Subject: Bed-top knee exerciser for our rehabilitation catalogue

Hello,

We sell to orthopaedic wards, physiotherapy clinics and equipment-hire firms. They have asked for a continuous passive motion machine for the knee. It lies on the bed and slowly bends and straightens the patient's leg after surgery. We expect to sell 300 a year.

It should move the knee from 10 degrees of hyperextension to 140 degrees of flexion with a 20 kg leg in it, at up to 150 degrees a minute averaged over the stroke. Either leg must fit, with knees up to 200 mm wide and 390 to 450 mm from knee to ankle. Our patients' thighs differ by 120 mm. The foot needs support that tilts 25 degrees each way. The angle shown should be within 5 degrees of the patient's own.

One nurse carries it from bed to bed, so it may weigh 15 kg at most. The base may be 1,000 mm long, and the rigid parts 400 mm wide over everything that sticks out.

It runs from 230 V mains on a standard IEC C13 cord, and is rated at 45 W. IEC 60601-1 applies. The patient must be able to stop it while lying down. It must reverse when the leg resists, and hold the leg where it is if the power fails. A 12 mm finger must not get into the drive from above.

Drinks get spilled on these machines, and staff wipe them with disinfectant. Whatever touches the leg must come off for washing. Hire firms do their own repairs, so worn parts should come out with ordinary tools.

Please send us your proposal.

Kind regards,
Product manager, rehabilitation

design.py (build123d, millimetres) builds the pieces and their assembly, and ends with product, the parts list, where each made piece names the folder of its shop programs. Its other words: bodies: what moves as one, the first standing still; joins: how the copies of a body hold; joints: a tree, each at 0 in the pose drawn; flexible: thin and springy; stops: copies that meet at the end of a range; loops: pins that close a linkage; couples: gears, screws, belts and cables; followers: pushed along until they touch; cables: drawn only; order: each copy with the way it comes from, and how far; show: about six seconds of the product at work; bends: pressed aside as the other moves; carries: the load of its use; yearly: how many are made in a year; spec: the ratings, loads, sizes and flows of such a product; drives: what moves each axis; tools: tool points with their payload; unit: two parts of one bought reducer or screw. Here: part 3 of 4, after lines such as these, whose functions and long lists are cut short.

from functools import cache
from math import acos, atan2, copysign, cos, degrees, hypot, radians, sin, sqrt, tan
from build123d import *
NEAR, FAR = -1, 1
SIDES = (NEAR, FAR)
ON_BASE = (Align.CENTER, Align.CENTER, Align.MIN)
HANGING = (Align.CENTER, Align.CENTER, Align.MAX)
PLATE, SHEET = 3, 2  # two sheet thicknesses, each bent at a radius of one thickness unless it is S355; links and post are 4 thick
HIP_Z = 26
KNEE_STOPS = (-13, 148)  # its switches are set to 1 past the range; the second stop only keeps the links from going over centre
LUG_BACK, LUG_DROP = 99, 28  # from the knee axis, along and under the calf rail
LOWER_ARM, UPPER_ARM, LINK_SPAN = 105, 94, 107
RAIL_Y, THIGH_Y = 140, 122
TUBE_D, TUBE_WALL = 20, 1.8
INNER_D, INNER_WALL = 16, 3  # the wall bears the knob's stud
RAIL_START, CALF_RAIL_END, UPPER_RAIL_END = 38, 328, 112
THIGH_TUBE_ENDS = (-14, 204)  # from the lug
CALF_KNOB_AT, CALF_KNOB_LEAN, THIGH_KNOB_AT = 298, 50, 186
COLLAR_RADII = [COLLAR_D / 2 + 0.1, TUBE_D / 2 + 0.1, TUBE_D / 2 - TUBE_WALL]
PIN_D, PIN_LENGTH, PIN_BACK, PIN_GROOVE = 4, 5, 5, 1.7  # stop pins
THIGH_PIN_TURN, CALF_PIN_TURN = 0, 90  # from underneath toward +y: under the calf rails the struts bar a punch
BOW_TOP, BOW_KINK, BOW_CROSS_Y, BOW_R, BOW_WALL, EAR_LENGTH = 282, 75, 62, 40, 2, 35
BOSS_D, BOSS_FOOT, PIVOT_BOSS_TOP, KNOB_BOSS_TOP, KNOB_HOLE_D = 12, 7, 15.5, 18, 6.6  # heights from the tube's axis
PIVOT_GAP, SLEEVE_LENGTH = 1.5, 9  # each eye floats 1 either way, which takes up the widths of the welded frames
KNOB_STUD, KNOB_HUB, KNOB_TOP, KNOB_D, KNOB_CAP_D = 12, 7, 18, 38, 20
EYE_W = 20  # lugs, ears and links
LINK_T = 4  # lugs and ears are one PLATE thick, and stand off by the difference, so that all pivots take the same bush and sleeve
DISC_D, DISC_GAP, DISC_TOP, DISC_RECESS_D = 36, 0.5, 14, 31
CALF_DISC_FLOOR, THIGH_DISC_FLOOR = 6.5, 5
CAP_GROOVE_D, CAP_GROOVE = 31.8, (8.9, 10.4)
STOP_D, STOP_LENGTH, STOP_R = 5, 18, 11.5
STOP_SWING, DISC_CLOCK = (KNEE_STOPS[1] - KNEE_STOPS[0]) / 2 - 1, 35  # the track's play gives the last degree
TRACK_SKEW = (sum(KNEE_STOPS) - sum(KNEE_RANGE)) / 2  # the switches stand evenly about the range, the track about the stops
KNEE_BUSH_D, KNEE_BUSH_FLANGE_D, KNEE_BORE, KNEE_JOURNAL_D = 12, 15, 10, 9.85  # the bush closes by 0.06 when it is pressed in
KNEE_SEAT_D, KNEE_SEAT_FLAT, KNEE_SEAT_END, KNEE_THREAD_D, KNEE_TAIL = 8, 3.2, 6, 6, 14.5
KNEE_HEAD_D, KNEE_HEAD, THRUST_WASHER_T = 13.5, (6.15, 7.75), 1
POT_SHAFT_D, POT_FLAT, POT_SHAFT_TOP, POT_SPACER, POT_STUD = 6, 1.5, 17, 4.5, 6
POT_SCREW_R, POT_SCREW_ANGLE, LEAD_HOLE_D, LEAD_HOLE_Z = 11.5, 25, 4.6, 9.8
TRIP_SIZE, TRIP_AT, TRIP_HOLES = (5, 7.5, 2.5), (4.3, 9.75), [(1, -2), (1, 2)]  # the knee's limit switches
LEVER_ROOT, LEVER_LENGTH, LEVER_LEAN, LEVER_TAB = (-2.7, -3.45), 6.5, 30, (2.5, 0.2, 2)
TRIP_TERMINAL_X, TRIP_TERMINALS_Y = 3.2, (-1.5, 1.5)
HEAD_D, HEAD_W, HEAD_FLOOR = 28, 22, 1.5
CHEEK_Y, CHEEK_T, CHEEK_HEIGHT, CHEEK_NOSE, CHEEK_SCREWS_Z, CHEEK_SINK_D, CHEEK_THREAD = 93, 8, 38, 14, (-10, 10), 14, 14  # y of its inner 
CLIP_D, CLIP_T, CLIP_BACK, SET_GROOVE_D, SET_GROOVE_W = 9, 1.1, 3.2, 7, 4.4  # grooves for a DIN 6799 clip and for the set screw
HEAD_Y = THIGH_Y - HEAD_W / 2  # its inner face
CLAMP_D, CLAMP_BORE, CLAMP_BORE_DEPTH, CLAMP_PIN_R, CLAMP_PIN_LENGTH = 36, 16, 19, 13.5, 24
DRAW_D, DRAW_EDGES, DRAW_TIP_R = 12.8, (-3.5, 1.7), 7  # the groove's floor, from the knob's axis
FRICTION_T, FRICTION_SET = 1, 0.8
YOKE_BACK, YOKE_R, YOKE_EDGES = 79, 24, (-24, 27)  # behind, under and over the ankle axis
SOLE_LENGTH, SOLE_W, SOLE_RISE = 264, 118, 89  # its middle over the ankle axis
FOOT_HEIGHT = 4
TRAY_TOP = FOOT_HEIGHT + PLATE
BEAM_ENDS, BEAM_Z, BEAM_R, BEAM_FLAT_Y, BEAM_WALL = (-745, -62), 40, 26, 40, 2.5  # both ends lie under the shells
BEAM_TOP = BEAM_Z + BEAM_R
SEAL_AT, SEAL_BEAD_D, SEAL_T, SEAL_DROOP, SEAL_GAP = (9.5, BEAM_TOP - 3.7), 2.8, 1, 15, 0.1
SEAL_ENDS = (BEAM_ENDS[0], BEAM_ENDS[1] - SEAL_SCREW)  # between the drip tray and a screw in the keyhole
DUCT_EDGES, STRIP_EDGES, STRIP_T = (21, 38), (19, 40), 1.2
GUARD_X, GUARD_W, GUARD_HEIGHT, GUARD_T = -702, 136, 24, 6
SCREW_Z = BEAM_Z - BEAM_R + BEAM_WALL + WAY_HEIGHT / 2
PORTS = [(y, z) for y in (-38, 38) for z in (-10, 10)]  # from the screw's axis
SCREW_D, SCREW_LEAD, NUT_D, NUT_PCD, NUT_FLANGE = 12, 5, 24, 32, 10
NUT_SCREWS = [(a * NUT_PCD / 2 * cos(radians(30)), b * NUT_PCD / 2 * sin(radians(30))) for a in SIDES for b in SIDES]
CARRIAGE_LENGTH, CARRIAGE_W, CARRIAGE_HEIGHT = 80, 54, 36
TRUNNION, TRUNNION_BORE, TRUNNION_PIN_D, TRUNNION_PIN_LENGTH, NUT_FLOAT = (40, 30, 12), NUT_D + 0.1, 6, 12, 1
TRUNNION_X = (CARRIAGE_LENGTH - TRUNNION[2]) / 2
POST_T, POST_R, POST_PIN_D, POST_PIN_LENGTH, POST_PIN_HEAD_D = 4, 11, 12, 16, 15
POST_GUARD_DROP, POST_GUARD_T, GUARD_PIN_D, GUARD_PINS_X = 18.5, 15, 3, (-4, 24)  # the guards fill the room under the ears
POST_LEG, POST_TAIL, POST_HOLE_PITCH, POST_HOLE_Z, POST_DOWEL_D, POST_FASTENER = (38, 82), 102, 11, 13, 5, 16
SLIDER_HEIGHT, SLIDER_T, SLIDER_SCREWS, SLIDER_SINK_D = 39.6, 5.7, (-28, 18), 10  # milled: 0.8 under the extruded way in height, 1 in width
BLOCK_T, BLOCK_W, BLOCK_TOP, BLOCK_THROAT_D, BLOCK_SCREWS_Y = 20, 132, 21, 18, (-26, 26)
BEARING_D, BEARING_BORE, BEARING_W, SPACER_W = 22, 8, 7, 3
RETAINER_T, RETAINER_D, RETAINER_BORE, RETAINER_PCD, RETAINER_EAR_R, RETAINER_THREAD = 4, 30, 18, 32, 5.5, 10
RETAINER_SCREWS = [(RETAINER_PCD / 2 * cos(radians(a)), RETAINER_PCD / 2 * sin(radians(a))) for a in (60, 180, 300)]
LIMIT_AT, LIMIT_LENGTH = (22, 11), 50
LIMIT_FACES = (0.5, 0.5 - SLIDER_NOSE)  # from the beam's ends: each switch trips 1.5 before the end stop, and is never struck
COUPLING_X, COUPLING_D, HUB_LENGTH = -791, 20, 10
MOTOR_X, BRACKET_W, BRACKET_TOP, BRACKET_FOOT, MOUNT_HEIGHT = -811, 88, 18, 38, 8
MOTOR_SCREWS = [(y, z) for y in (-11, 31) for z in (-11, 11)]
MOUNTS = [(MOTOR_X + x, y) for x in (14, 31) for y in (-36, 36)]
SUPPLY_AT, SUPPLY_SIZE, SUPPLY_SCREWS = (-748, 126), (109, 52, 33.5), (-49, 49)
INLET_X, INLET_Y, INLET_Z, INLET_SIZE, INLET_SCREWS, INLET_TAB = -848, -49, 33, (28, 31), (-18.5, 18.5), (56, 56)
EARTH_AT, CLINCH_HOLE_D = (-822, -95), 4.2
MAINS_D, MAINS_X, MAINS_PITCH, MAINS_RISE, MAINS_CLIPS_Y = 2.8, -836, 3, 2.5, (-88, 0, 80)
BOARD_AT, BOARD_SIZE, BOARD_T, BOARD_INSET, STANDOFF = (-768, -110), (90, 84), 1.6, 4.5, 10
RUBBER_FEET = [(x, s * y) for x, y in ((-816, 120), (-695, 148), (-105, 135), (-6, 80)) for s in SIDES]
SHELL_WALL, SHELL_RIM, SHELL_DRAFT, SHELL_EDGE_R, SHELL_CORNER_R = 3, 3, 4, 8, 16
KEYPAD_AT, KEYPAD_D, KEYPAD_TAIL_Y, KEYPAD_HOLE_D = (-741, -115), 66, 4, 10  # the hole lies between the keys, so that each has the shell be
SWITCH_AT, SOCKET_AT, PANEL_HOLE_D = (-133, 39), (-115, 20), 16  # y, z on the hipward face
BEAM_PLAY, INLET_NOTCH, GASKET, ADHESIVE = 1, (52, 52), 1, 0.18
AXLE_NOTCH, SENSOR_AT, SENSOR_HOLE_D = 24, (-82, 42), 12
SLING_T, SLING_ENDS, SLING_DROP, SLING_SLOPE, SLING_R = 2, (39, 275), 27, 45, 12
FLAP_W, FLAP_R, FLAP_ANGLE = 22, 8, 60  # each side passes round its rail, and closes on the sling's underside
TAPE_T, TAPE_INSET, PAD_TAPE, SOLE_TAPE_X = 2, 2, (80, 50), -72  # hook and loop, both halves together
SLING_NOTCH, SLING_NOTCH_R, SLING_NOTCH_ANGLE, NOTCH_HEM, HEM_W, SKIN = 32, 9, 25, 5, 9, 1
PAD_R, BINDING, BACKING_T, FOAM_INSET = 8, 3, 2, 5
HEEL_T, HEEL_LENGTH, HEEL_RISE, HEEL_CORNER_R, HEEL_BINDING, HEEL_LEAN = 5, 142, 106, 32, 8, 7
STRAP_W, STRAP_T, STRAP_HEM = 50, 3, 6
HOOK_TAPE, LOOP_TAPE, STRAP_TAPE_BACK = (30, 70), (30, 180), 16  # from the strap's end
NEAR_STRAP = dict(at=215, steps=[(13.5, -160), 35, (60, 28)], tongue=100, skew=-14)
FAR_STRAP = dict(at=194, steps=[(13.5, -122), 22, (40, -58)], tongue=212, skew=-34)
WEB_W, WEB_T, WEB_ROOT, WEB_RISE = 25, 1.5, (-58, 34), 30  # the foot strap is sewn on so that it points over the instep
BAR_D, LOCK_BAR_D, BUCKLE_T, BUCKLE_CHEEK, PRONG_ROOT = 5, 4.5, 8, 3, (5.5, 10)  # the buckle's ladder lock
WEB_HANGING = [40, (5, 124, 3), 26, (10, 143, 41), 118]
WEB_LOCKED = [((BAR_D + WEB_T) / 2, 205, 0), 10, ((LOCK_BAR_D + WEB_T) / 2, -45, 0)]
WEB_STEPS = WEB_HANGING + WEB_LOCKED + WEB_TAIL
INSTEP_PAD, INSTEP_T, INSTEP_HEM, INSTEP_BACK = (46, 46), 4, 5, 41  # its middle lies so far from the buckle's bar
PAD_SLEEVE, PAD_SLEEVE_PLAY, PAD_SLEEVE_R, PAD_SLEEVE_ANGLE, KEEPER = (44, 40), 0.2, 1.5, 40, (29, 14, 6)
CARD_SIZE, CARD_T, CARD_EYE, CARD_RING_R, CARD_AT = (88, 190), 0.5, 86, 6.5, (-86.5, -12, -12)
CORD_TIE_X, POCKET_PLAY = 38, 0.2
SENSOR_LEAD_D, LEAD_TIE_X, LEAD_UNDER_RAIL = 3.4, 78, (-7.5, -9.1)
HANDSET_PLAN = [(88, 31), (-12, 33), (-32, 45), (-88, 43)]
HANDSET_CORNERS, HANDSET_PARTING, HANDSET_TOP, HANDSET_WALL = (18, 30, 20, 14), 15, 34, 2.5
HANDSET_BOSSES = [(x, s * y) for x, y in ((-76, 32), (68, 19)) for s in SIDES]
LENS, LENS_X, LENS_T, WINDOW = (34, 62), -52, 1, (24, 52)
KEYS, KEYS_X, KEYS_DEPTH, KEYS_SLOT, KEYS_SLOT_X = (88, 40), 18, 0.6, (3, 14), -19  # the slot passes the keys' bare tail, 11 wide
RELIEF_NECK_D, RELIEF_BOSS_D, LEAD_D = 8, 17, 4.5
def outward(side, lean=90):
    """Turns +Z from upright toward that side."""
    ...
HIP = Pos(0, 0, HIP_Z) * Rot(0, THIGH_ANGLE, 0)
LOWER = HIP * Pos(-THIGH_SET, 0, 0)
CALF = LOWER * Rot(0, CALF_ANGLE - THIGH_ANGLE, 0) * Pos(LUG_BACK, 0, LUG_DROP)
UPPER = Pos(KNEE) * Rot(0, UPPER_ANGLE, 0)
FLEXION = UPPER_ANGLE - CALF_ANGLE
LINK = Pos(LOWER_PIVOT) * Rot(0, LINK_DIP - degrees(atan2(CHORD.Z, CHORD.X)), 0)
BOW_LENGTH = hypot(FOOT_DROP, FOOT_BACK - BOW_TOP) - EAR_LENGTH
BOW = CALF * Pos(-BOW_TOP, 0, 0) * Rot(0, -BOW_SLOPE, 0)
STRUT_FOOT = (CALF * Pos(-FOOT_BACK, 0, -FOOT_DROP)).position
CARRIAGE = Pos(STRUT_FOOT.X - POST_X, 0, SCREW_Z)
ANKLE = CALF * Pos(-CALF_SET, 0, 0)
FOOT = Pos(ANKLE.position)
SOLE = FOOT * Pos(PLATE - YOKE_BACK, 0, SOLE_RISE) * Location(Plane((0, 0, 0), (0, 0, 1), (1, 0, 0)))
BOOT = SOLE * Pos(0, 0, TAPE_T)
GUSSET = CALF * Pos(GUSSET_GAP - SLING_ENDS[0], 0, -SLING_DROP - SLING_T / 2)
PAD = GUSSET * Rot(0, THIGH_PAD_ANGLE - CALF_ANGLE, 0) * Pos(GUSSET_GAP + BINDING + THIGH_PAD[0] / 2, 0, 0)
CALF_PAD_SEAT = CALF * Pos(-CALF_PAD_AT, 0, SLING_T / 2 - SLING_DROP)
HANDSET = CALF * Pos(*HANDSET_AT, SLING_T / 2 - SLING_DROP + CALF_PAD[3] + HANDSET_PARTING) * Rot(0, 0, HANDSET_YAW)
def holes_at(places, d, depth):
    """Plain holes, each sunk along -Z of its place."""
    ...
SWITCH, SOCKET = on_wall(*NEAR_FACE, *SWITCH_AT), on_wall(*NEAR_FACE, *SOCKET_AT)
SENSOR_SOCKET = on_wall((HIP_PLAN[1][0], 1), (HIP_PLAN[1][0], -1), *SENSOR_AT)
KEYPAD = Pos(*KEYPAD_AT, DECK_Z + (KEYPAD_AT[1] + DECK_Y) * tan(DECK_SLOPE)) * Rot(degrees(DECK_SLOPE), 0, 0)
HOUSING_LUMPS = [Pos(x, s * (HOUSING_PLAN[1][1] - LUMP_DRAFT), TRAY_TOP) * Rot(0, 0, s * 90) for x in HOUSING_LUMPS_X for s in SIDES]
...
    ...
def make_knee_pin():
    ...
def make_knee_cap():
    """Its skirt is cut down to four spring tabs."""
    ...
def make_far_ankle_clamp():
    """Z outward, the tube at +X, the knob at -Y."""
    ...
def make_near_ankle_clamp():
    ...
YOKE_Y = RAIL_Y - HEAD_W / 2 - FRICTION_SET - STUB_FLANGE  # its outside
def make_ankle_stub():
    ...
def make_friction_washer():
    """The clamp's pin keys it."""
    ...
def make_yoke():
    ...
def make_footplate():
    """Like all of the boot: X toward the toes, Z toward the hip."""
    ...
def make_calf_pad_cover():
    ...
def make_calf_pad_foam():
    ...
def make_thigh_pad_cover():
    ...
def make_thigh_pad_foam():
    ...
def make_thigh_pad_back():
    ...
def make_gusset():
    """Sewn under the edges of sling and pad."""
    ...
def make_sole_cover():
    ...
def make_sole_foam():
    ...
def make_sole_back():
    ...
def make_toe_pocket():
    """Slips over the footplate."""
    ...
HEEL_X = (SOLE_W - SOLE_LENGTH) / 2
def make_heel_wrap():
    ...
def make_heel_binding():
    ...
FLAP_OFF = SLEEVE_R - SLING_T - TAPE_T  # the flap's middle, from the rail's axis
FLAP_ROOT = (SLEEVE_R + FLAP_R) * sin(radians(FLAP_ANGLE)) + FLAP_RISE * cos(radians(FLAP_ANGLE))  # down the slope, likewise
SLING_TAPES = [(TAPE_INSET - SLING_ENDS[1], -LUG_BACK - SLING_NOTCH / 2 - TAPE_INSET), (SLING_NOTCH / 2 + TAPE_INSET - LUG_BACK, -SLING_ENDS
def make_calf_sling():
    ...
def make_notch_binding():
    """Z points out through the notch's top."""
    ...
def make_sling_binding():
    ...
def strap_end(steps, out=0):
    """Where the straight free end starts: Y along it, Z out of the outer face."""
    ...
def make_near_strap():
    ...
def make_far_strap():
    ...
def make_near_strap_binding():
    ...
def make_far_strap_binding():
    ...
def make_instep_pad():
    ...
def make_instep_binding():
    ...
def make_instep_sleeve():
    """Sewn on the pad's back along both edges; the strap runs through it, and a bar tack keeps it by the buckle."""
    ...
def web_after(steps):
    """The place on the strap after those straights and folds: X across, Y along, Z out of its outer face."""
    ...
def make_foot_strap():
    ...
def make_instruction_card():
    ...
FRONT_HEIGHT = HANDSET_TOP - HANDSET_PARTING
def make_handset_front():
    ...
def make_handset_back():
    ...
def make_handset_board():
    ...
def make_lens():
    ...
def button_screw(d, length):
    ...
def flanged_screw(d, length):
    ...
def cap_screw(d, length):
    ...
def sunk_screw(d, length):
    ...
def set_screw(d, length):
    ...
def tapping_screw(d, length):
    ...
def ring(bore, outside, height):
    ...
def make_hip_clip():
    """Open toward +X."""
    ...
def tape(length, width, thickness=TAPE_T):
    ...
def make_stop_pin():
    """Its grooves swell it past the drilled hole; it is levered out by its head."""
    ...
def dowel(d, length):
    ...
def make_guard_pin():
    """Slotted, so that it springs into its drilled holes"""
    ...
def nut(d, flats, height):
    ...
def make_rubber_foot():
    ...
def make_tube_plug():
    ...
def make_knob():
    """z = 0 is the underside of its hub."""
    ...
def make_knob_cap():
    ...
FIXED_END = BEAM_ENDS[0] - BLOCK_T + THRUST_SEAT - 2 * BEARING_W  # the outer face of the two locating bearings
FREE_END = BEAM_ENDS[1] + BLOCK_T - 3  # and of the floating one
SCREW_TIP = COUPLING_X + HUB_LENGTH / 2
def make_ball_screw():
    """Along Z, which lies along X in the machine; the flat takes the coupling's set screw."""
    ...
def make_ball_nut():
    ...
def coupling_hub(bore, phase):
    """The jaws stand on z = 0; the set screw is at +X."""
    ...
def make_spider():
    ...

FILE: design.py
def make_gearmotor():
    """The output axis is X; x = 0 is the gearbox's face."""
    with BuildPart() as motor:
        with BuildSketch(Plane.YZ):
            with Locations((11, 0)):
                RectangleRounded(58, 38, 4)
        extrude(amount=-36)
        with Locations((-19, 40, 0)):
            Cylinder(36 / 2, 55, rotation=(-90, 0, 0), align=ON_BASE)
            Cylinder(13 / 2, 58, rotation=(-90, 0, 0), align=ON_BASE)
        face = Rot(0, 90, 0)
        add(holes_at([face], 8.1, 25) + holes_at([Pos(0, *p) * face for p in MOTOR_SCREWS], 4, 8), mode=Mode.SUBTRACT)
    return motor.part


def make_motor_shaft():
    with BuildPart() as shaft:
        with Locations((0, 0, -24)):
            Cylinder(4, 24 + COUPLING_X - HUB_LENGTH / 2 - MOTOR_X, align=ON_BASE)
        with Locations((3.5, 0, 3)):
            Box(2, 8, 20, align=(Align.MIN, Align.CENTER, Align.MIN), mode=Mode.SUBTRACT)
    return shaft.part


def make_rubber_mount():
    return turned_part([(0, -6), (1.5, -6), (1.5, 0), (5, 0), (5, MOUNT_HEIGHT), (1.5, MOUNT_HEIGHT), (1.5, 3), (0, 3)])


def make_limit_switch():
    """z = 0 is its sensing face."""
    return turned_part([(0, 0), (4, 0), (4, LIMIT_LENGTH), (0, LIMIT_LENGTH)])


def make_clinch_nut():
    return turned_part([(1.5, -0.9), (CLINCH_HOLE_D / 2, -0.9), (CLINCH_HOLE_D / 2, 0), (3.15, 0), (3.15, 1.5), (1.5, 1.5)])


def make_earth_stud():
    return turned_part([(0, 0), (2, 0), (2, 9.5), (1.55, 10), (0, 10)])


def make_mains_clip():
    """Holds two cores that run along Y."""
    with BuildPart() as clip:
        with BuildSketch(Plane.XZ):
            Rectangle(12, 1, align=(Align.CENTER, Align.MIN))
            with Locations((0, MAINS_RISE)):
                SlotCenterToCenter(MAINS_PITCH, MAINS_D + 2)
                SlotCenterToCenter(MAINS_PITCH, MAINS_D + 0.1, mode=Mode.SUBTRACT)
                Rectangle(2, MAINS_D, align=(Align.CENTER, Align.MIN), mode=Mode.SUBTRACT)
        extrude(amount=6, both=True)
    return clip.part


def make_power_supply():
    with BuildPart() as supply:
        Box(*SUPPLY_SIZE[:2], 4, align=ON_BASE)
        Box(72, *SUPPLY_SIZE[1:], align=ON_BASE)
        with Locations([(s * 41, -14, 0) for s in SIDES]):
            Box(10, 20, 18, align=ON_BASE)
        add(holes_at([Pos(x, 0, 4) for x in SUPPLY_SCREWS], 3.4, 4), mode=Mode.SUBTRACT)
    return supply.part


def make_inlet():
    """z = 0 is the panel's face."""
    with BuildPart() as inlet:
        with BuildSketch():
            RectangleRounded(44, INLET_SIZE[1] + 3, 4)
            with Locations([(y, 0) for y in INLET_SCREWS]):
                Circle(3.4 / 2, mode=Mode.SUBTRACT)
        extrude(amount=3)
        with BuildSketch():
            RectangleRounded(INLET_SIZE[0] - 0.6, INLET_SIZE[1] - 0.6, 2)
        extrude(amount=-20)
        with BuildSketch(Plane.XY.offset(3)) as mouth:
            with Locations((0, 5)):
                Rectangle(24.5, 16.5)  # IEC 60320 C14
            chamfer(mouth.vertices().group_by(Axis.Y)[-1], 5)
        extrude(amount=-16, mode=Mode.SUBTRACT)
        with Locations((-7, 3, -13), (7, 3, -13), (0, 7, -13)):
            Box(2, 4, 12, align=ON_BASE)
        with Locations((0, -10, 3)):
            Box(24, 8, 1, align=ON_BASE)  # the drawer for both fuses
    return inlet.part


def make_power_switch():
    body = turned_part([(0, -18), (7.9, -18), (7.9, 0), (9.7, 0), (9.2, 2), (7, 2), (7, 1), (0, 1)])
    with BuildPart() as switch:
        add(body)
        with Locations(Pos(0, 0, 1.2) * Rot(12, 0, 0)):
            Cylinder(6.5, 4)
    return switch.part


def panel_socket(d, flange_d):
    return turned_part([(0, -12), (d / 2, -12), (d / 2, 0), (flange_d / 2, 0), (flange_d / 2, 2), (d / 2 - 2, 2), (d / 2 - 2, -6), (0, -6)])


def round_plug(d, length):
    r = d / 2
    return turned_part([(0, -6), (r - 2, -6), (r - 2, 2), (r + 0.8, 2), (r + 0.8, 9), (r - 1, 10), (r - 1.5, 0.6 * length), (r - 0.8, 0.62 * length), (r - 0.8, 0.74 * length), (3.5, 0.76 * length), (3, length), (0, length)])


def make_keypad():
    with BuildPart() as keypad:
        Cylinder(KEYPAD_D / 2, 0.8, align=ON_BASE)
        with Locations((0, -14, 0)):
            Cylinder(9, 1.2, align=ON_BASE)
        with Locations((-19, 10, 0), (0, 19, 0), (19, 10, 0)):
            Cylinder(5.5, 1.2, align=ON_BASE)
    return keypad.part


def make_handset_keys():
    with BuildPart() as keys:
        with BuildSketch():
            RectangleRounded(*KEYS, 6)
        extrude(amount=KEYS_DEPTH)
        with BuildSketch():
            with Locations([(x, 0) for x in (-31, -16, -1)]):
                Ellipse(5, 12)
            with Locations([(x, y) for x in (17, 32) for y in (-9, 9)]):
                Ellipse(4.5, 6)
        extrude(amount=KEYS_DEPTH + 0.5)
    return keys.part


DISPLAY_TOP = FRONT_HEIGHT - HANDSET_WALL - BOARD_T - 0.5


def make_display():
    with BuildPart() as display:
        with Locations((0, 0, DISPLAY_TOP)):
            Box(28, 56, 6, align=HANGING)
        with Locations((-12, 0, 0)):
            Box(2.5, 10.2, DISPLAY_TOP - 6, align=ON_BASE)
    return display.part


def make_strain_relief():
    """z = 0 is the boss's face."""
    neck, ribs = RELIEF_NECK_D / 2, [(r - 0.25 * k, 2 + 4 * k + z) for k in range(5) for r, z in ((5.2, 0), (5.2, 2.5), (4.2, 2.5), (4.2, 4))]
    return turned_part([(LEAD_D / 2, -8), (5.5, -8), (5.5, -5.7), (neck, -5.7), (neck, 0), (5.2, 0), *ribs, (LEAD_D / 2, 22)])


def lever_tab():
    with BuildPart() as tab:
        with Locations(LEVER_ROOT):
            Box(*LEVER_TAB, align=(Align.MIN, Align.CENTER, Align.CENTER))
    return tab.part


def make_knee_switch():
    """The lever lies at -X, the terminals at +X."""
    tab = lever_tab()
    with BuildPart() as switch:
        Box(*TRIP_SIZE)
        with Locations([(TRIP_TERMINAL_X, y, 0) for y in TRIP_TERMINALS_Y]):
            Box(2 * TRIP_TERMINAL_X - TRIP_SIZE[0], 1, 0.6)
        with Locations(TRIP_HOLES):
            Hole(1.7 / 2)
        add(tab, mode=Mode.SUBTRACT)
    return switch.part


def make_switch_lever():
    tab = lever_tab()
    with BuildPart() as lever:
        with BuildSketch():
            with Locations(LEVER_ROOT):
                Rectangle(LEVER_TAB[1], LEVER_LENGTH, rotation=LEVER_LEAN, align=(Align.CENTER, Align.MIN))
        extrude(amount=LEVER_TAB[2] / 2, both=True)
        add(tab)
    return lever.part


def make_sensor_standoff():
    """z = 0 is its shoulder."""
    stud = turned_part([(0, -POT_STUD), (0.95, -POT_STUD), (1.25, 0.3 - POT_STUD), (1.25, 0), (0, 0)])
    with BuildPart() as standoff:
        with BuildSketch():
            RegularPolygon(4 / 2, 6, major_radius=False)
        extrude(amount=POT_SPACER)
        add(stud)
        add(holes_at([Pos(0, 0, POT_SPACER)], 2.5, POT_SPACER - 1), mode=Mode.SUBTRACT)
    return standoff.part


def make_potentiometer():
    """z = 0 stands on its two standoffs."""
    with BuildPart() as pot:
        with BuildSketch():
            Circle(9)
            for x, y in POT_SCREWS:
                with Locations(Pos(x / 2, y / 2) * Rot(0, 0, degrees(atan2(y, x)))):
                    SlotCenterToCenter(POT_SCREW_R, 5.2)
            with Locations(POT_SCREWS):
                Circle(2.8 / 2, mode=Mode.SUBTRACT)
        extrude(amount=1)
        Cylinder(9, 5, align=ON_BASE)
        Cylinder(4.55, 12, mode=Mode.SUBTRACT)
    return pot.part


def make_pot_rotor():
    with BuildPart() as rotor:
        with BuildSketch() as section:
            Circle(POT_SHAFT_D / 2 + 0.02)
            with Locations((POT_FLAT + 0.02, 0)):
                Rectangle(5, 10, align=(Align.MIN, Align.CENTER), mode=Mode.SUBTRACT)
        Cylinder(4.5, 5, align=ON_BASE)
        extrude(section.sketch, 5, mode=Mode.SUBTRACT)
    return rotor.part


def make_buckle():
    """The pronged half, placed as the strap that runs up to its ladder lock."""
    middle, lock = WEB_LOCKED[0][0], (web_after(WEB_LOCKED) * Pos(0, 0, -WEB_LOCKED[2][0])).position
    with BuildPart() as buckle:
        with BuildSketch(Plane.XY.offset(middle)):
            with Locations((0, PRONG_ROOT[1])):
                RectangleRounded(WEB_W + 1 + 2 * BUCKLE_CHEEK, PRONG_ROOT[1] - lock.Y + LOCK_BAR_D, 2, align=(Align.CENTER, Align.MAX))
            with Locations((0, PRONG_ROOT[0])):
                Rectangle(WEB_W + 1, 30, align=(Align.CENTER, Align.MAX), mode=Mode.SUBTRACT)
        extrude(amount=BUCKLE_T / 2, both=True)
        with BuildSketch(Plane.XY.offset(middle)):
            with Locations([(x, PRONG_ROOT[1] + 7) for x in (-11, 0, 11)]):
                SlotOverall(20, 4.5, rotation=90)
        extrude(amount=3.5, both=True)
        for at, d in (((0, 0, middle), BAR_D), (lock, LOCK_BAR_D)):
            with Locations(at):
                Cylinder(d / 2, WEB_W + 2, rotation=(0, 90, 0))
    return buckle.part


def make_strap_keeper():
    """Clips on the strap's end, which lies on y = 0, so that it can't slip out of the buckle."""
    with BuildPart() as keeper:
        with Locations((0, 2, 0)):
            Box(*KEEPER, align=(Align.CENTER, Align.MAX, Align.CENTER))
        chamfer(keeper.edges(), 1)
        Box(WEB_W, KEEPER[1], WEB_T, align=(Align.CENTER, Align.MAX, Align.CENTER), mode=Mode.SUBTRACT)
    return keeper.part


def make_buckle_socket():
    """The other half, on the boot's far side"""
    with BuildPart() as socket:
        Box(WEB_W + 7, 10, 26, align=(Align.CENTER, Align.MIN, Align.CENTER))
        with Locations((0, 5, -5)):
            Box(WEB_W + 2, 7.4, 18, align=ON_BASE, mode=Mode.SUBTRACT)
            Box(WEB_W + 7, 7.4, 9, align=ON_BASE, mode=Mode.SUBTRACT)
    return socket.part


def make_lead_tie():
    """Straps the sensor's lead to the upper rail."""
    with BuildPart() as tie:
        with BuildSketch(Plane.YZ):
            Circle(TUBE_D / 2 + 1)
            with Locations((0, TUBE_D / 2 + 1.5)):
                Rectangle(5, 4)
            with Locations(LEAD_UNDER_RAIL):
                Circle(SENSOR_LEAD_D / 2 + 1.1)
                Circle(SENSOR_LEAD_D / 2, mode=Mode.SUBTRACT)
            Circle(TUBE_D / 2, mode=Mode.SUBTRACT)
        extrude(amount=1.8, both=True)
    return tie.part


def make_card_ring():
    with BuildPart() as card_ring:
        Torus(CARD_RING_R, 0.8)
    return card_ring.part


def make_lanyard():
    """Rises along Y, and lies under z = 0."""
    with BuildPart() as lanyard:
        with BuildSketch(Plane.YZ):
            with Locations((20, -6)):
                SlotOverall(40, 12)
                SlotOverall(38, 10, mode=Mode.SUBTRACT)
        extrude(amount=1, both=True)
    return lanyard.part


def make_cord_tie():
    with BuildPart() as tie:
        with BuildSketch(Plane.YZ):
            RectangleRounded(LINK_T + 2.4, EYE_W + 2.4, 1.2)
            Rectangle(LINK_T, EYE_W, mode=Mode.SUBTRACT)
            with Locations((-5, 8)):
                Rectangle(6, 6)
            with Locations(Pos(-11, 2) * Rot(0, 0, -25)):
                Rectangle(1.2, 20)
        extrude(amount=2.4, both=True)
    return tie.part

# Places; pairs are near side first

ALONG_X, BACK_X, UPSIDE_DOWN = Rot(0, 90, 0), Rot(0, -90, 0), Rot(180, 0, 0)
SHAFT = Pos(0, 0, SCREW_Z) * Rot(0, 90, 0) * Rot(0, 0, 180)  # Z along the screw, X up
RAILS = [CALF * Pos(0, s * RAIL_Y, 0) for s in SIDES]
UPPERS = [UPPER * Pos(0, s * RAIL_Y, 0) for s in SIDES]
THIGHS = [LOWER * Pos(0, s * THIGH_Y, 0) for s in SIDES]
HEADS = [HIP * Pos(0, s * THIGH_Y, 0) for s in SIDES]
CLAMPS = [ANKLE * Pos(0, s * RAIL_Y, 0) for s in SIDES]
THIGH_DISCS = [p * Rot(0, DISC_CLOCK, 0) * outward(s) for s, p in zip(SIDES, UPPERS)]
CALF_DISCS = [p * Rot(0, DISC_CLOCK + 180 + sum(KNEE_STOPS) / 2 + s * TRACK_SKEW - FLEXION, 0) * outward(-s) for s, p in zip(SIDES, UPPERS)]
LEAD_HOLE = THIGH_DISCS[0] * Pos(0, 0, LEAD_HOLE_Z) * ALONG_X
KNEE_PINS = [p * UPSIDE_DOWN for p in CALF_DISCS]
KNEE_CAPS = [p * Pos(0, 0, DISC_TOP) * turn for discs, turn in ((CALF_DISCS, Rot(0, 0, 180)), (THIGH_DISCS, Location())) for p in discs]
TRIP_Z = CARRIER_TOP + TRIP_SIZE[2] / 2
CARRIERS, TRIPS = [[THIGH_DISCS[0] * Pos(0, 0, z) * turn * Pos(at) for turn in (UPSIDE_DOWN, Location())] for z, at in ((CARRIER_TOP - PLATE / 2, (0, 0)), (TRIP_Z, TRIP_AT))]
CHEEKS = [Pos(0, s * CHEEK_Y, HIP_Z) * outward(s) for s in SIDES]
TRUNNION_SEAT = CARRIAGE * Pos(TRUNNION_X, 0, 0) * Location(Plane.YZ)
POST = Pos(STRUT_FOOT) * outward(NEAR) * Pos(0, 0, -POST_T / 2)
RETAINER = BLOCKS[0] * Pos(0, 0, BEAM_ENDS[0] - FIXED_END)
BOSS_SEATS = [
    *[p * Pos(x, 0, 0) * outward(s) for x in (0, LOWER_ARM) for s, p in zip(SIDES, THIGHS)],
    *[p * Pos(UPPER_ARM, 0, 0) * outward(s) for s, p in zip(SIDES, UPPERS)],
]
# The faces that the pivot sleeves stand on: lugs, lower and upper link ends, strut foot
PIVOTS = [p * Pos(0, 0, PIVOT_BOSS_TOP) for p in BOSS_SEATS] + [Pos(STRUT_FOOT) * outward(s) * Pos(0, 0, POST_PIN_LENGTH / 2) for s in SIDES]
LINKS = [LINK * Pos(0, s * (THIGH_Y + PIVOT_BOSS_TOP + PIVOT_GAP), 0) for s in SIDES]
KNOB_SEATS = [p * Pos(THIGH_KNOB_AT, 0, 0) * outward(s) for s, p in zip(SIDES, THIGHS)] + [p * Pos(-CALF_KNOB_AT, 0, 0) * outward(s, CALF_KNOB_LEAN) for s, p in zip(SIDES, RAILS)]
KNOBS = [p * Pos(0, 0, INNER_D / 2 + KNOB_STUD) for p in KNOB_SEATS] + [p * Pos(0, 0, DRAW_TIP_R + KNOB_STUD) for p in CLAMPS]
COLLARS = [p * Pos(THIGH_TUBE_ENDS[1], 0, 0) * ALONG_X for p in THIGHS] + [p * Pos(-CALF_RAIL_END, 0, 0) * BACK_X * Rot(0, 0, 180 - CALF_PIN_TURN) for p in RAILS]
PLUGS = [p * Pos(THIGH_TUBE_ENDS[0], 0, 0) * BACK_X for p in THIGHS] + [p * Pos(UPPER_RAIL_END, 0, 0) * ALONG_X for p in UPPERS]
BEARINGS = [SHAFT * Pos(0, 0, x) for x in (FIXED_END, FIXED_END + BEARING_W, FREE_END - BEARING_W)]
LIMITS = [p * Pos(*LIMIT_AT, z) for p, z in zip(BLOCKS, LIMIT_FACES)]
INLET = Pos(INLET_X, INLET_Y, INLET_Z) * Location(Plane((0, 0, 0), (0, -1, 0), (-1, 0, 0)))
RELIEF = HANDSET * Pos(HANDSET_PLAN[0][0] + 3, 0, 0) * ALONG_X
BOOT_SIDES = [FOOT * Pos(WEB_ROOT[0], 0, SOLE_RISE + HEEL_X) * Rot(s * HEEL_LEAN, 0, 0) * Pos(0, s * SOLE_W / 2, WEB_ROOT[1]) for s in SIDES]
WEB = BOOT_SIDES[0] * outward(NEAR) * Pos(0, 0, WEB_T / 2) * Rot(0, 0, WEB_RISE - 90)
BUCKLE = WEB * web_after(WEB_HANGING)
INSTEP = BUCKLE * Pos(0, -INSTEP_BACK, -WEB_T / 2)
CARD = FOOT * Pos(CARD_AT) * Location(Plane((0, 0, 0), (0, 1, 0), (1, 0, 0)))
STRAPS = [RAILS[0] * Pos(-NEAR_STRAP["at"], 0, 0), RAILS[1] * Pos(-FAR_STRAP["at"], 0, 0) * Rot(0, 0, 180)]
FLAPS = [p * Rot(s * SLING_SLOPE, 0, 0) * Pos(0, -s * (FLAP_ROOT + FLAP_W / 2), FLAP_OFF + SLING_T / 2) for s, p in zip(SIDES, RAILS)]
NOTCHES = [p * Pos(-LUG_BACK, 0, 0) * turn * outward(NEAR, 90 - SLING_NOTCH_ANGLE) for p, turn in zip(RAILS, (Location(), Rot(0, 0, 180)))]


def on_tongue(size, out, steps, tongue, skew, at):
    """The place of a tape on a strap's free end."""
    return strap_end(steps, out) * Pos(skew, tongue) * Rot(0, 0, -degrees(atan2(skew, tongue))) * Pos(0, -STRAP_TAPE_BACK - size[1] / 2)


if __name__ == "__main__":
    m3x6, m3x8, m3x10, m4x6, m5x12 = button_screw(3, 6), button_screw(3, 8), button_screw(3, 10), button_screw(4, 6), button_screw(5, 12)
    m4x20, m4x35, m4x12, m25x4, m4x8 = cap_screw(4, 20), cap_screw(4, 35), cap_screw(4, 12), button_screw(2.5, 4), button_screw(4, 8)
    slider_screw, cheek_screw, pivot_screw, trip_screw = sunk_screw(4, 14), sunk_screw(6, 20), flanged_screw(5, 16), cap_screw(1.6, 4)
    shell_screw, case_screw, hub_screw, head_screw = tapping_screw(3.5, 13), tapping_screw(2.9, 13), set_screw(4, 6), set_screw(4, 10)
    fine_nut, knee_nut, clinch_nut = nut(8, 13, 4), nut(KNEE_THREAD_D, 10, 5.2), make_clinch_nut()
    outer_ring, inner_ring, spacer = ring(12.7, BEARING_D, BEARING_W), ring(BEARING_BORE, 12.5, BEARING_W), ring(BEARING_BORE + 0.05, 12, SPACER_W)
    slider, shell_block, duct_cover, slot_seal = make_slider(), make_shell_block(), make_duct_cover(), make_slot_seal()
    post_guard, guard_pin, post_dowel, post_screw = make_post_guard(), make_guard_pin(), dowel(POST_DOWEL_D, POST_FASTENER), cap_screw(5, POST_FASTENER)
    hip_cheek, hip_clip, mains_clip, trunnion_pin = make_hip_cheek(), make_hip_clip(), make_mains_clip(), dowel(TRUNNION_PIN_D, TRUNNION_PIN_LENGTH)
    knee_washer, thrust_washer, pot_standoff, switch_carrier = ring(6.4, 12, 1.6), ring(KNEE_BORE + 0.1, KNEE_HEAD_D, THRUST_WASHER_T), make_sensor_standoff(), make_switch_carrier()
    knee_switch, switch_lever, friction_washer, notch_binding = make_knee_switch(), make_switch_lever(), make_friction_washer(), make_notch_binding()
    long_tape, short_tape = [tape(b - a, FLAP_W - TAPE_INSET) for a, b in SLING_TAPES]
    rubber_foot, rubber_mount, limit_switch, standoff = make_rubber_foot(), make_rubber_mount(), make_limit_switch(), ring(3, 4.2, STANDOFF)
    hip_bush, hip_head, thigh_inner, calf_inner, collar = make_hip_bush(), make_hip_head(), make_thigh_inner_tube(), make_calf_inner_tube(), make_collar()
    hip_pin, pivot_boss, knob_boss, pivot_bush, sleeve = make_hip_pin(), make_pivot_boss(), make_knob_boss(), make_pivot_bush(), ring(5.2, 8, SLEEVE_LENGTH)
    lug, ear, upper_rail, tube_plug, stop_pin, clamp_pin = make_lug(), make_ear(), make_upper_rail(), make_tube_plug(), make_stop_pin(), dowel(PIN_D, CLAMP_PIN_LENGTH)
    calf_disc, thigh_disc, knee_shank, knee_pin, knee_cap = make_calf_disc(), make_thigh_disc(), make_knee_shank(), make_knee_pin(), make_knee_cap()
    knee_bush, knee_stop = flanged_bush(KNEE_BORE, KNEE_BUSH_D + 0.06, THIGH_DISC_FLOOR - DISC_GAP, KNEE_BUSH_FLANGE_D, 2 * DISC_GAP - 0.05), dowel(STOP_D, STOP_LENGTH)
    knob, knob_cap, ankle_stub, sling_binding = make_knob(), make_knob_cap(), make_ankle_stub(), make_sling_binding()
    assembly = Compound(children=[
        Location() * make_beam(),  # Beam-1
        *[Pos(BEAM_ENDS[0], s * sum(STRIP_EDGES) / 2, BEAM_TOP - STRIP_T) * duct_cover for s in SIDES],  # Duct cover
        *[Pos(SEAL_ENDS[0], s * SEAL_AT[0], SEAL_AT[1]) * Rot(s * (90 + SEAL_DROOP) + 90, 0, 0) * slot_seal for s in SIDES],  # Slot seal
        *[p * m4x6 for p in SEAL_SCREWS],  # Seal screw
        BEAM_SCREW * m4x6,  # Beam screw-1
        BLOCKS[0] * make_end_block(),  # End block-1
        BLOCKS[1] * make_hip_block(),  # Hip block-1
        Pos(BEAM_ENDS[0], 0, SCREW_Z + BLOCK_TOP) * make_drip_tray(),  # Drip tray-1
        RETAINER * make_bearing_plate(),  # Bearing plate-1
        *[RETAINER * Pos(*p, RETAINER_T) * m4x12 for p in RETAINER_SCREWS],  # Plate screw
        *[p * Pos(*port, BLOCK_T) * m4x35 for p in BLOCKS for port in PORTS],  # Block screw
        *[p * limit_switch for p in LIMITS],  # Limit switch
        *[p * Pos(*LIMIT_AT, BLOCK_T) * fine_nut for p in BLOCKS],  # Switch nut
        *[p * outer_ring for p in BEARINGS[:2]],  # Thrust outer ring
        *[p * inner_ring for p in BEARINGS[:2]],  # Thrust inner ring
        BEARINGS[2] * outer_ring,  # Bearing outer ring-1
        BEARINGS[2] * inner_ring,  # Bearing inner ring-1
        SHAFT * make_ball_screw(),  # Ball screw-1
        *[SHAFT * Pos(0, 0, x) * spacer for x in (FIXED_END - SPACER_W, FREE_END)],  # Bearing spacer
        *[SHAFT * Pos(0, 0, x) * fine_nut for x in (FIXED_END - SPACER_W - 4, FREE_END + SPACER_W)],  # Bearing nut
        SHAFT * Pos(0, 0, SCREW_TIP) * Rot(180, 0, 0) * coupling_hub(6, 0),  # Screw hub-1
        SHAFT * Pos(0, 0, COUPLING_X) * make_spider(),  # Spider-1
        SHAFT * Pos(0, 0, SCREW_TIP - HUB_LENGTH) * coupling_hub(8, 90),  # Motor hub-1
        *[Pos(COUPLING_X + s * HUB_LENGTH, 0, SCREW_Z + flat + 6) * hub_screw for s, flat in zip(SIDES, (3.5, 2.5))],  # Hub screw
        Pos(MOTOR_X, 0, SCREW_Z) * make_gearmotor(),  # Gearmotor-1
        SHAFT * Pos(0, 0, MOTOR_X) * make_motor_shaft(),  # Gearmotor shaft-1
        Pos(MOTOR_X, 0, BRACKET_Z) * make_motor_bracket(),  # Motor bracket-1
        *[Pos(MOTOR_X + SHEET, y, SCREW_Z + z) * ALONG_X * m4x8 for y, z in MOTOR_SCREWS],  # Motor screw
        *[Pos(*p, TRAY_TOP) * rubber_mount for p in MOUNTS],  # Rubber mount
        *[Pos(*p, BRACKET_Z + SHEET) * m3x6 for p in MOUNTS],  # Mount screw
        CARRIAGE * make_carriage(),  # Carriage-1
        CARRIAGE * Pos(CARRIAGE_LENGTH / 2, 0, 0) * Rot(0, 0, 180) * make_ball_nut(),  # Ball nut-1
        TRUNNION_SEAT * make_trunnion(),  # Trunnion-1
        *[CARRIAGE * outward(s) * Pos(TRUNNION_X, 0, CARRIAGE_W / 2 - NUT_FLOAT - TRUNNION_PIN_LENGTH) * trunnion_pin for s in SIDES],  # Trunnion pin
        *[CARRIAGE * Pos(CARRIAGE_LENGTH / 2 + NUT_FLANGE, *p) * ALONG_X * m4x20 for p in NUT_SCREWS],  # Nut screw
        *[CARRIAGE * outward(s) * Pos(0, 0, CARRIAGE_W / 2) * slider for s in SIDES],  # Slider
        *[CARRIAGE * outward(s) * Pos(x, 0, CARRIAGE_W / 2 + SLIDER_T - 0.52) * slider_screw for s in SIDES for x in SLIDER_SCREWS],  # Slider screw
        POST * make_post(),  # Post-1
        Pos(STRUT_FOOT) * outward(FAR) * make_post_pin(),  # Post pin-1
        *[POST * Pos(*p, POST_T - POST_FASTENER) * post_dowel for p in POST_DOWELS],  # Post dowel
        *[POST * Pos(*p, POST_T) * post_screw for p in POST_SCREWS],  # Post screw
        *[POST * Pos(0, 0, z) * post_guard for z in (POST_T, -POST_GUARD_T)],  # Post guard
        *[POST * Pos(*p, 1 - POST_GUARD_T) * guard_pin for p in GUARD_PINS],  # Guard pin
        Location() * make_foot_tray(),  # Foot tray-1
        Location(Plane.YZ.offset(GUARD_X)) * make_finger_guard(),  # Finger guard-1
        Location() * make_hip_tray(),  # Hip tray-1
        *[p * Pos(y, FOOT_HEIGHT - SCREW_Z, BLOCK_T / 2) * Rot(90, 0, 0) * m5x12 for p in BLOCKS for y in BLOCK_SCREWS_Y],  # Tray screw
        *[Pos(*p, FOOT_HEIGHT) * rubber_foot for p in RUBBER_FEET],  # Rubber foot
        *[p * UPSIDE_DOWN * clinch_nut for p in [Pos(*p, FOOT_HEIGHT) for p in CLINCH_NUTS] + [INLET * Pos(y, 0, -PLATE) for y in INLET_SCREWS]],  # Clinch nut
        Pos(*SUPPLY_AT, TRAY_TOP) * make_power_supply(),  # Power supply-1
        *[Pos(SUPPLY_AT[0] + x, SUPPLY_AT[1], TRAY_TOP + 4) * m3x10 for x in SUPPLY_SCREWS],  # Supply screw
        INLET * make_inlet(),  # Mains inlet-1
        *[INLET * Pos(y, 0, 3) * m3x8 for y in INLET_SCREWS],  # Inlet screw
        Pos(*EARTH_AT, FOOT_HEIGHT) * make_earth_stud(),  # Earth stud-1
        Pos(*EARTH_AT, TRAY_TOP) * ring(4.3, 8, 0.5),  # Earth washer-1
        Pos(*EARTH_AT, TRAY_TOP + 0.5) * ring(4.3, 9, 0.8),  # Earth lug-1
        Pos(*EARTH_AT, TRAY_TOP + 1.3) * nut(4, 7, 5),  # Earth nut-1
        *[Pos(MAINS_X, y, TRAY_TOP) * mains_clip for y in MAINS_CLIPS_Y],  # Mains clip
        *[Pos(*p, FOOT_HEIGHT) * standoff for p in STANDOFFS],  # Standoff
        Pos(*BOARD_AT, FOOT_HEIGHT + STANDOFF) * make_main_board(),  # Main board-1
        *[Pos(*p, FOOT_HEIGHT + STANDOFF + BOARD_T) * m3x6 for p in STANDOFFS],  # Board screw
        Location() * make_foot_housing(),  # Foot housing-1
        Location() * make_hip_shell(),  # Hip shell-1
        *[p * shell_block for p in HOUSING_LUMPS + HIP_LUMPS],  # Shell block
        *[p * Pos(0, 0, -PLATE) * UPSIDE_DOWN * shell_screw for p in HOUSING_LUMPS + HIP_LUMPS],  # Shell screw
        KEYPAD * Pos(0, 0, ADHESIVE) * make_keypad(),  # Keypad-1
        SWITCH * make_power_switch(),  # Power switch-1
        SOCKET * ring(PANEL_HOLE_D - 0.2, 19, GASKET),  # Handset socket gasket-1
        SOCKET * Pos(0, 0, GASKET) * panel_socket(PANEL_HOLE_D - 0.2, 19),  # Handset socket-1
        SOCKET * Pos(0, 0, -SHELL_WALL - 3) * nut(PANEL_HOLE_D - 0.2, 19, 3),  # Handset socket nut-1
        SOCKET * Pos(0, 0, GASKET) * round_plug(PANEL_HOLE_D - 0.2, 42),  # Handset plug-1
        SENSOR_SOCKET * ring(SENSOR_HOLE_D - 0.2, 15, GASKET),  # Sensor socket gasket-1
        SENSOR_SOCKET * Pos(0, 0, GASKET) * panel_socket(SENSOR_HOLE_D - 0.2, 15),  # Sensor socket-1
        SENSOR_SOCKET * Pos(0, 0, -SHELL_WALL - 3) * nut(SENSOR_HOLE_D - 0.2, 15, 3),  # Sensor socket nut-1
        SENSOR_SOCKET * Pos(0, 0, GASKET) * round_plug(SENSOR_HOLE_D - 0.2, 38),  # Sensor plug-1
        *[p * hip_cheek for p in CHEEKS],  # Hip cheek
        *[p * Pos(*at, CHEEK_T - 0.28) * cheek_screw for p in CHEEKS for at in CHEEK_SCREWS],  # Cheek screw
        *[p * Pos(0, 0, CHEEK_T) * hip_bush for p in CHEEKS],  # Hip bush
        *[p * Pos(0, 0, HEAD_Y - CHEEK_Y - CLIP_BACK + 0.025) * Rot(0, 0, s * 90) * hip_clip for s, p in zip(SIDES, CHEEKS)],  # Hip clip
        *[HIP * outward(s) * Pos(0, 0, HEAD_Y) * hip_pin for s in SIDES],  # Hip pin
        *[p * outward(s) * hip_head for s, p in zip(SIDES, HEADS)],  # Hip head
        *[p * Pos(SET_GROOVE_D / 2 + 10, 0, 0) * ALONG_X * head_screw for p in HEADS],  # Head screw
        *[p * thigh_inner for p in HEADS],  # Thigh inner tube
        THIGHS[0] * make_near_thigh_tube(),  # Near thigh tube-1
        THIGHS[1] * make_far_thigh_tube(),  # Far thigh tube-1
        PAD * make_thigh_plate(),  # Thigh plate-1
        GUSSET * make_gusset(),  # Gusset-1
        PAD * make_thigh_pad_back(),  # Thigh pad back-1
        PAD * Pos(0, 0, BACKING_T) * make_thigh_pad_foam(),  # Thigh pad foam-1
        PAD * Pos(0, 0, BACKING_T) * make_thigh_pad_cover(),  # Thigh pad cover-1
        *[p * pivot_boss for p in BOSS_SEATS],  # Pivot boss
        *[p * knob_boss for p in KNOB_SEATS],  # Knob boss
        *[p * collar for p in COLLARS],  # Collar
        *[p * Pos(COLLAR_RADII[0], 0, -PIN_BACK) * ALONG_X * stop_pin for p in COLLARS],  # Stop pin
        *[p * tube_plug for p in PLUGS],  # Tube plug
        *[p * Pos(0, 0, PIVOT_GAP + LINK_T) * pivot_bush for p in PIVOTS],  # Pivot bush
        *[p * sleeve for p in PIVOTS],  # Pivot sleeve
        *[p * Pos(0, 0, SLEEVE_LENGTH) * pivot_screw for p in PIVOTS],  # Pivot screw
        RAILS[0] * make_near_calf_rail(),  # Near calf rail-1
        RAILS[1] * make_far_calf_rail(),  # Far calf rail-1
        BOW * make_strut_bow(),  # Strut bow-1
        *[BOW * Pos(-BOW_LENGTH - EAR_LENGTH, 0, 0) * outward(s) * Pos(0, 0, POST_PIN_LENGTH / 2 + PIVOT_GAP + LINK_T - PLATE) * ear for s in SIDES],  # Ear
        *[CALF * Pos(-LUG_BACK, s * THIGH_Y, -LUG_DROP) * BACK_X * outward(s) * Pos(0, 0, PIVOT_BOSS_TOP + PIVOT_GAP + LINK_T - PLATE) * lug for s in SIDES],  # Lug
        *[p * turn * knee_shank for p, turn in zip(RAILS + UPPERS, (Rot(0, 180, 0), Rot(0, 0, 180), UPSIDE_DOWN, Location()))],  # Knee shank
        *[p * calf_disc for p in CALF_DISCS],  # Calf disc
        *[p * thigh_disc for p in THIGH_DISCS],  # Thigh disc
        *[p * turn * upper_rail for p, turn in zip(UPPERS, (Location(), UPSIDE_DOWN))],  # Upper rail
        *[p * Pos(0, 0, DISC_GAP) * UPSIDE_DOWN * knee_bush for p in THIGH_DISCS],  # Knee bush
        *[p * knee_pin for p in KNEE_PINS],  # Knee pin
        *[p * Pos(0, 0, THIGH_DISC_FLOOR) * thrust_washer for p in THIGH_DISCS],  # Thrust washer
        *[p * Pos(0, 0, CALF_DISC_FLOOR) * knee_washer for p in CALF_DISCS],  # Knee washer
        *[p * Pos(0, 0, CALF_DISC_FLOOR + 1.6) * knee_nut for p in CALF_DISCS],  # Knee nut
        *[p * Pos(STOP_R, 0, CALF_DISC_FLOOR - STOP_LENGTH) * knee_stop for p in CALF_DISCS],  # Knee stop
        *[p * switch_carrier for p in CARRIERS],  # Switch carrier
        *[p * knee_switch for p in TRIPS],  # Knee switch
        *[p * switch_lever for p in TRIPS],  # Switch lever
        *[THIGH_DISCS[0] * Pos(x, s * y, CARRIER_TOP + TRIP_SIZE[2]) * trip_screw for s in SIDES for x, y in TRIP_SCREWS],  # Switch screw
        *[THIGH_DISCS[0] * Pos(*p, CARRIER_TOP) * pot_standoff for p in POT_SCREWS],  # Sensor standoff
        THIGH_DISCS[0] * Pos(0, 0, POT_Z) * make_potentiometer(),  # Potentiometer-1
        KNEE_PINS[0] * Pos(0, 0, POT_Z) * make_pot_rotor(),  # Potentiometer rotor-1
        *[THIGH_DISCS[0] * Pos(*p, POT_Z + 1) * m25x4 for p in POT_SCREWS],  # Sensor screw
        LEAD_HOLE * Pos(0, 0, CAP_GROOVE_D / 2) * ring(3.5, LEAD_HOLE_D, 4),  # Lead grommet-1
        UPPERS[0] * Pos(LEAD_TIE_X, 0, 0) * make_lead_tie(),  # Lead tie-1
        *[p * knee_cap for p in KNEE_CAPS],  # Knee cap
        LINKS[0] * make_near_link(),  # Near link-1
        LINKS[1] * make_far_link(),  # Far link-1
        LINKS[0] * Pos(CORD_TIE_X, -JOGGLE - LINK_T / 2, 0) * make_cord_tie(),  # Cord tie-1
        *[p * calf_inner for p in CLAMPS],  # Calf inner tube
        CLAMPS[0] * outward(NEAR) * make_near_ankle_clamp(),  # Near ankle clamp-1
        CLAMPS[1] * outward(FAR) * make_far_ankle_clamp(),  # Far ankle clamp-1
        *[p * outward(s) * Pos(CLAMP_PIN_R, 0, INNER_D / 2 - CLAMP_PIN_LENGTH) * clamp_pin for s, p in zip(SIDES, CLAMPS)],  # Clamp pin
        *[p * outward(s) * Pos(0, 0, -HEAD_W / 2 - FRICTION_T) * friction_washer for s, p in zip(SIDES, CLAMPS)],  # Friction washer
        *[FOOT * outward(s) * Pos(0, 0, YOKE_Y) * ankle_stub for s in SIDES],  # Ankle stub
        FOOT * make_yoke(),  # Yoke-1
        SOLE * make_footplate(),  # Footplate-1
        *[p * knob for p in KNOBS],  # Knob
        *[p * knob_cap for p in KNOBS[2:]],  # Knob cap
        SOLE * Pos(SOLE_TAPE_X, 0, 0) * tape(*PAD_TAPE),  # Pad tape-1
        BOOT * make_sole_back(),  # Sole back-1
        BOOT * Pos(0, 0, BACKING_T) * make_sole_foam(),  # Sole foam-1
        BOOT * Pos(0, 0, BACKING_T) * make_sole_cover(),  # Sole cover-1
        BOOT * UPSIDE_DOWN * make_toe_pocket(),  # Toe pocket-1
        BOOT * Pos(HEEL_X, 0, BACKING_T) * make_heel_wrap(),  # Heel wrap-1
        BOOT * Pos(HEEL_X, 0, BACKING_T) * make_heel_binding(),  # Heel binding-1
        WEB * make_foot_strap(),  # Foot strap-1
        INSTEP * Pos(0, 0, -INSTEP_T) * make_instep_pad(),  # Instep pad-1
        INSTEP * Pos(0, 0, -INSTEP_T - SKIN) * make_instep_binding(),  # Instep binding-1
        INSTEP * make_instep_sleeve(),  # Instep sleeve-1
        BUCKLE * make_buckle(),  # Buckle-1
        WEB * web_after(WEB_STEPS) * make_strap_keeper(),  # Strap keeper-1

        BOOT_SIDES[1] * Rot(0, 90 - WEB_RISE, 0) * Pos(0, 0, WEB_HANGING[0]) * make_buckle_socket(),  # Buckle socket-1
        CARD * make_instruction_card(),  # Instruction card-1
        CARD * Pos(0, CARD_EYE + CARD_RING_R + 1, CARD_T / 2) * Rot(0, 40, 0) * make_card_ring(),  # Card ring-1
        CARD * Pos(0, CARD_EYE + 2 * CARD_RING_R - 0.8, -YOKE_BACK - SKIN - POCKET_PLAY - CARD_AT[0]) * make_lanyard(),  # Lanyard-1
        CALF * make_calf_sling(),  # Calf sling-1
        *[CALF * Pos(x, 0, 0) * sling_binding for x in (-SLING_ENDS[1], -SLING_ENDS[0] - HEM_W)],  # Sling binding
        *[p * notch_binding for p in NOTCHES],  # Notch binding
        *[p * Pos(sum(SLING_TAPES[0]) / 2, 0, 0) * long_tape for p in FLAPS],  # Long sling tape
        *[p * Pos(sum(SLING_TAPES[1]) / 2, 0, 0) * short_tape for p in FLAPS],  # Short sling tape
        CALF_PAD_SEAT * make_calf_pad_foam(),  # Calf pad foam-1
        CALF_PAD_SEAT * make_calf_pad_cover(),  # Calf pad cover-1
        STRAPS[0] * make_near_strap(),  # Near strap-1
        STRAPS[1] * make_far_strap(),  # Far strap-1
        STRAPS[0] * make_near_strap_binding(),  # Near strap binding-1
        STRAPS[1] * make_far_strap_binding(),  # Far strap binding-1
        STRAPS[0] * on_tongue(HOOK_TAPE, -STRAP_T / 2 - SKIN, **NEAR_STRAP) * tape(*HOOK_TAPE, SKIN),  # Hook tape-1
        STRAPS[1] * on_tongue(LOOP_TAPE, STRAP_T / 2, **FAR_STRAP) * tape(*LOOP_TAPE, SKIN),  # Loop tape-1
        HANDSET * UPSIDE_DOWN * make_handset_back(),  # Handset back-1
        HANDSET * make_handset_front(),  # Handset front-1
        HANDSET * make_handset_board(),  # Handset board-1
        HANDSET * Pos(LENS_X, 0, BOARD_T) * make_display(),  # Display-1
        HANDSET * Pos(LENS_X, 0, FRONT_HEIGHT - LENS_T) * make_lens(),  # Lens-1
        HANDSET * Pos(KEYS_X, 0, FRONT_HEIGHT - KEYS_DEPTH) * make_handset_keys(),  # Handset keys-1
        RELIEF * make_strain_relief(),  # Strain relief-1
        *[HANDSET * Pos(*p, -2) * UPSIDE_DOWN * case_screw for p in HANDSET_BOSSES],  # Case screw
    ])

RED, WHITE, BLUE = "#7c1420 paint", "#eeede4 plastic", "#1560e0 plastic"
VINYL, CLOTH = "#26272a leather", "#1a1a1c fabric"
STEEL, ALUMINIUM, ACETAL = "mild steel S235", "aluminium 6061-T6", "acetal (POM)"

MADE = {
    (STEEL, RED): ["Near thigh tube", "Far thigh tube", "Thigh plate", "Pivot boss", "Knob boss", "Near calf rail", "Far calf rail", "Strut bow", "Ear", "Lug", "Knee shank", "Calf disc", "Thigh disc", "Upper rail"],
    (STEEL, "#f0efe8 paint"): ["Ankle stub"],
    ("structural steel S355", "#f0efe8 paint"): ["Near link", "Far link", "Yoke", "Footplate"],  # the links bear the stalled drive at the knee's extension stop
    ("aluminium 5052-H32", "aluminium"): ["Foot tray"],
    ("aluminium 5052-H32", "black paint"): ["Hip tray"],
    (ALUMINIUM, "black paint"): ["Hip cheek"],
    ("ABS V0", "black plastic"): ["Finger guard", "Drip tray"],
    (STEEL, "zinc steel"): ["Bearing plate", "Motor bracket", "Post pin", "Switch carrier"],
    ("structural steel S355", "zinc steel"): ["Post"],
    (STEEL, "chrome"): ["Thigh inner tube", "Calf inner tube"],
    ("stainless steel 303", "stainless steel"): ["Hip pin", "Knee pin"],
    ("aluminium 6063-T6", "#f0efe8 paint"): ["Beam"],
    (ALUMINIUM, "aluminium"): ["End block", "Hip block", "Carriage", "Trunnion", "Hip head", "Near ankle clamp", "Far ankle clamp"],
    (ACETAL, WHITE): ["Slider", "Post guard", "Hip bush", "Pivot bush", "Collar", "Knee cap"],
    ("ABS V0", WHITE): ["Foot housing"],
    ("ABS", WHITE): ["Hip shell", "Shell block"],
    ("ABS", BLUE): ["Handset front", "Handset back"],
    ("PVC", "#7c1420 plastic"): ["Duct cover"],
    ("TPE", "#d8d8d2 plastic"): ["Slot seal"],
    ("rubber NBR", "grey rubber"): ["Friction washer"],
    ("acrylic", "clear"): ["Lens"],
    ("PET", "#d98a55 plastic"): ["Instruction card"],  # paper laminated in PET
    ("FR4", "green"): ["Main board", "Handset board"],
    ("leather", VINYL): ["Thigh pad cover", "Calf pad cover", "Sole cover", "Toe pocket", "Heel wrap", "Calf sling", "Gusset"],  # vinyl on a knitted backing
    ("fabric", CLOTH): ["Thigh pad back", "Sole back", "Heel binding", "Sling binding", "Notch binding", "Foot strap", "Instep pad", "Instep binding", "Instep sleeve", "Near strap", "Far strap", "Near strap binding", "Far strap binding"],
    ("foam", "grey foam"): ["Thigh pad foam", "Calf pad foam", "Sole foam"],
}
STANDARD = {
    "ISO7380 M4x6": ["Beam screw", "Seal screw"],
    "ISO7380 M4x8": ["Motor screw"],
    "ISO7380 M5x12": ["Tray screw"],
    "ISO7380 M3x10": ["Supply screw"],
    "ISO7380 M3x8": ["Inlet screw"],
    "ISO7380 M3x6": ["Board screw", "Mount screw"],
    "ISO4762 M5x16": ["Post screw"],
    "ISO4762 M4x35": ["Block screw"],
    "ISO4762 M4x20": ["Nut screw"],
    "ISO4762 M4x12": ["Plate screw"],
    "ISO4762 M1.6x4": ["Switch screw"],
    "ISO7380 M2.5x4": ["Sensor screw"],
    "ISO10642 M6x20": ["Cheek screw"],
    "ISO10642 M4x14": ["Slider screw"],
    "ISO4026 M4x6": ["Hub screw"],
    "ISO4026 M4x10": ["Head screw"],
    "ISO4035 M8x1": ["Switch nut", "Bearing nut"],
    "ISO4032 M6": ["Knee nut"],
    "ISO7089 M6": ["Knee washer"],
    "DIN6799 9": ["Hip clip"],
    "ISO10511 M4": ["Earth nut"],
    "STUD M4x10": ["Earth stud"],
    "CLINCH M3": ["Clinch nut"],
    "TAPPING 3.5x13": ["Shell screw"],
    "TAPPING 2.9x13": ["Case screw"],
    "BEARING 608": ["Bearing outer ring", "Bearing inner ring"],
    "FOOT 20x4": ["Rubber foot"],
    "STANDOFF M3x10": ["Standoff"],
}


def thread(male, d, pitch, start, end):
    return {"male": male, "d": d, "pitch": pitch, "from": list(start), "to": list(end)}


def unit(name, material, finish, grams, *threads):
    return {"bought": name, "material": material, "finish": finish, "grams": grams, **({"threads": list(threads)} if threads else {})}


def copies(piece, *numbers):
    """One number counts the copies; several pick them."""
    return [f"{piece}-{k}" for k in (range(1, numbers[0] + 1) if len(numbers) == 1 else numbers)]


def ones(*pieces):
    return [f"{piece}-1" for piece in pieces]


BALL_SCREW = "rolled ball screw 12 x 5 with flanged nut, ends machined"
GEARMOTOR = "self-locking worm gear motor 24 V 30 W, 200 rpm, 0.6 N m, with two-channel Hall encoder"
COUPLING = "jaw coupling 20 x 30, bores 6 and 8"
STAR_KNOB = "star knob 38 with cup-point steel stud M6 x 12"
POTENTIOMETER = "hollow-shaft potentiometer 10 k, 6 mm D bore"
KNEE_SWITCH = "ultra-miniature limit switch with leaf lever, normally closed, 30 V 0.1 A"
THRUST_BEARING = "angular-contact ball bearing 708A 8 x 22 x 7, 30 degrees, matched for a face-to-face pair"
HANDSET_SOCKET, SENSOR_JACK = "round panel socket 16 mm, 6 poles, keyed", "round panel socket 12 mm, 7 poles, keyed"
UNITS = {
    "Ball screw": unit(BALL_SCREW, "steel", "steel", 590, thread(True, 8, 1, (0, 0, SCREW_TIP + HUB_LENGTH + 1), (0, 0, FIXED_END - 1)), thread(True, 8, 1, (0, 0, FREE_END + 1), (0, 0, FREE_END + 10))),
    "Ball nut": unit(BALL_SCREW, "steel", "steel", 110),
    "Gearmotor": unit(GEARMOTOR, "steel", "zinc steel", 480, *[thread(False, 4, 0.7, (0, *p), (-8, *p)) for p in MOTOR_SCREWS]),
    "Gearmotor shaft": unit(GEARMOTOR, "steel", "steel", 15),
    "Screw hub": unit(COUPLING, "aluminium", "aluminium", 9, thread(False, 4, 0.7, (10, 0, -5), (3, 0, -5))),
    "Motor hub": unit(COUPLING, "aluminium", "aluminium", 9, thread(False, 4, 0.7, (10, 0, -5), (4, 0, -5))),
    "Spider": unit(COUPLING, "rubber", "red rubber", 2),
    "Thrust outer ring": unit(THRUST_BEARING, "bearing steel 100Cr6", "steel", 9),
    "Thrust inner ring": unit(THRUST_BEARING, "bearing steel 100Cr6", "steel", 3),
    "Bearing spacer": unit("spacer ring 8 x 12 x 3", "steel", "steel", 1.5),
    "Rubber mount": unit("rubber mount 10 x 8, M3 x 6 stud and M3 socket", "rubber", "black rubber", 2, thread(True, 3, 0.5, (0, 0, 0), (0, 0, -6)), thread(False, 3, 0.5, (0, 0, MOUNT_HEIGHT), (0, 0, 3))),
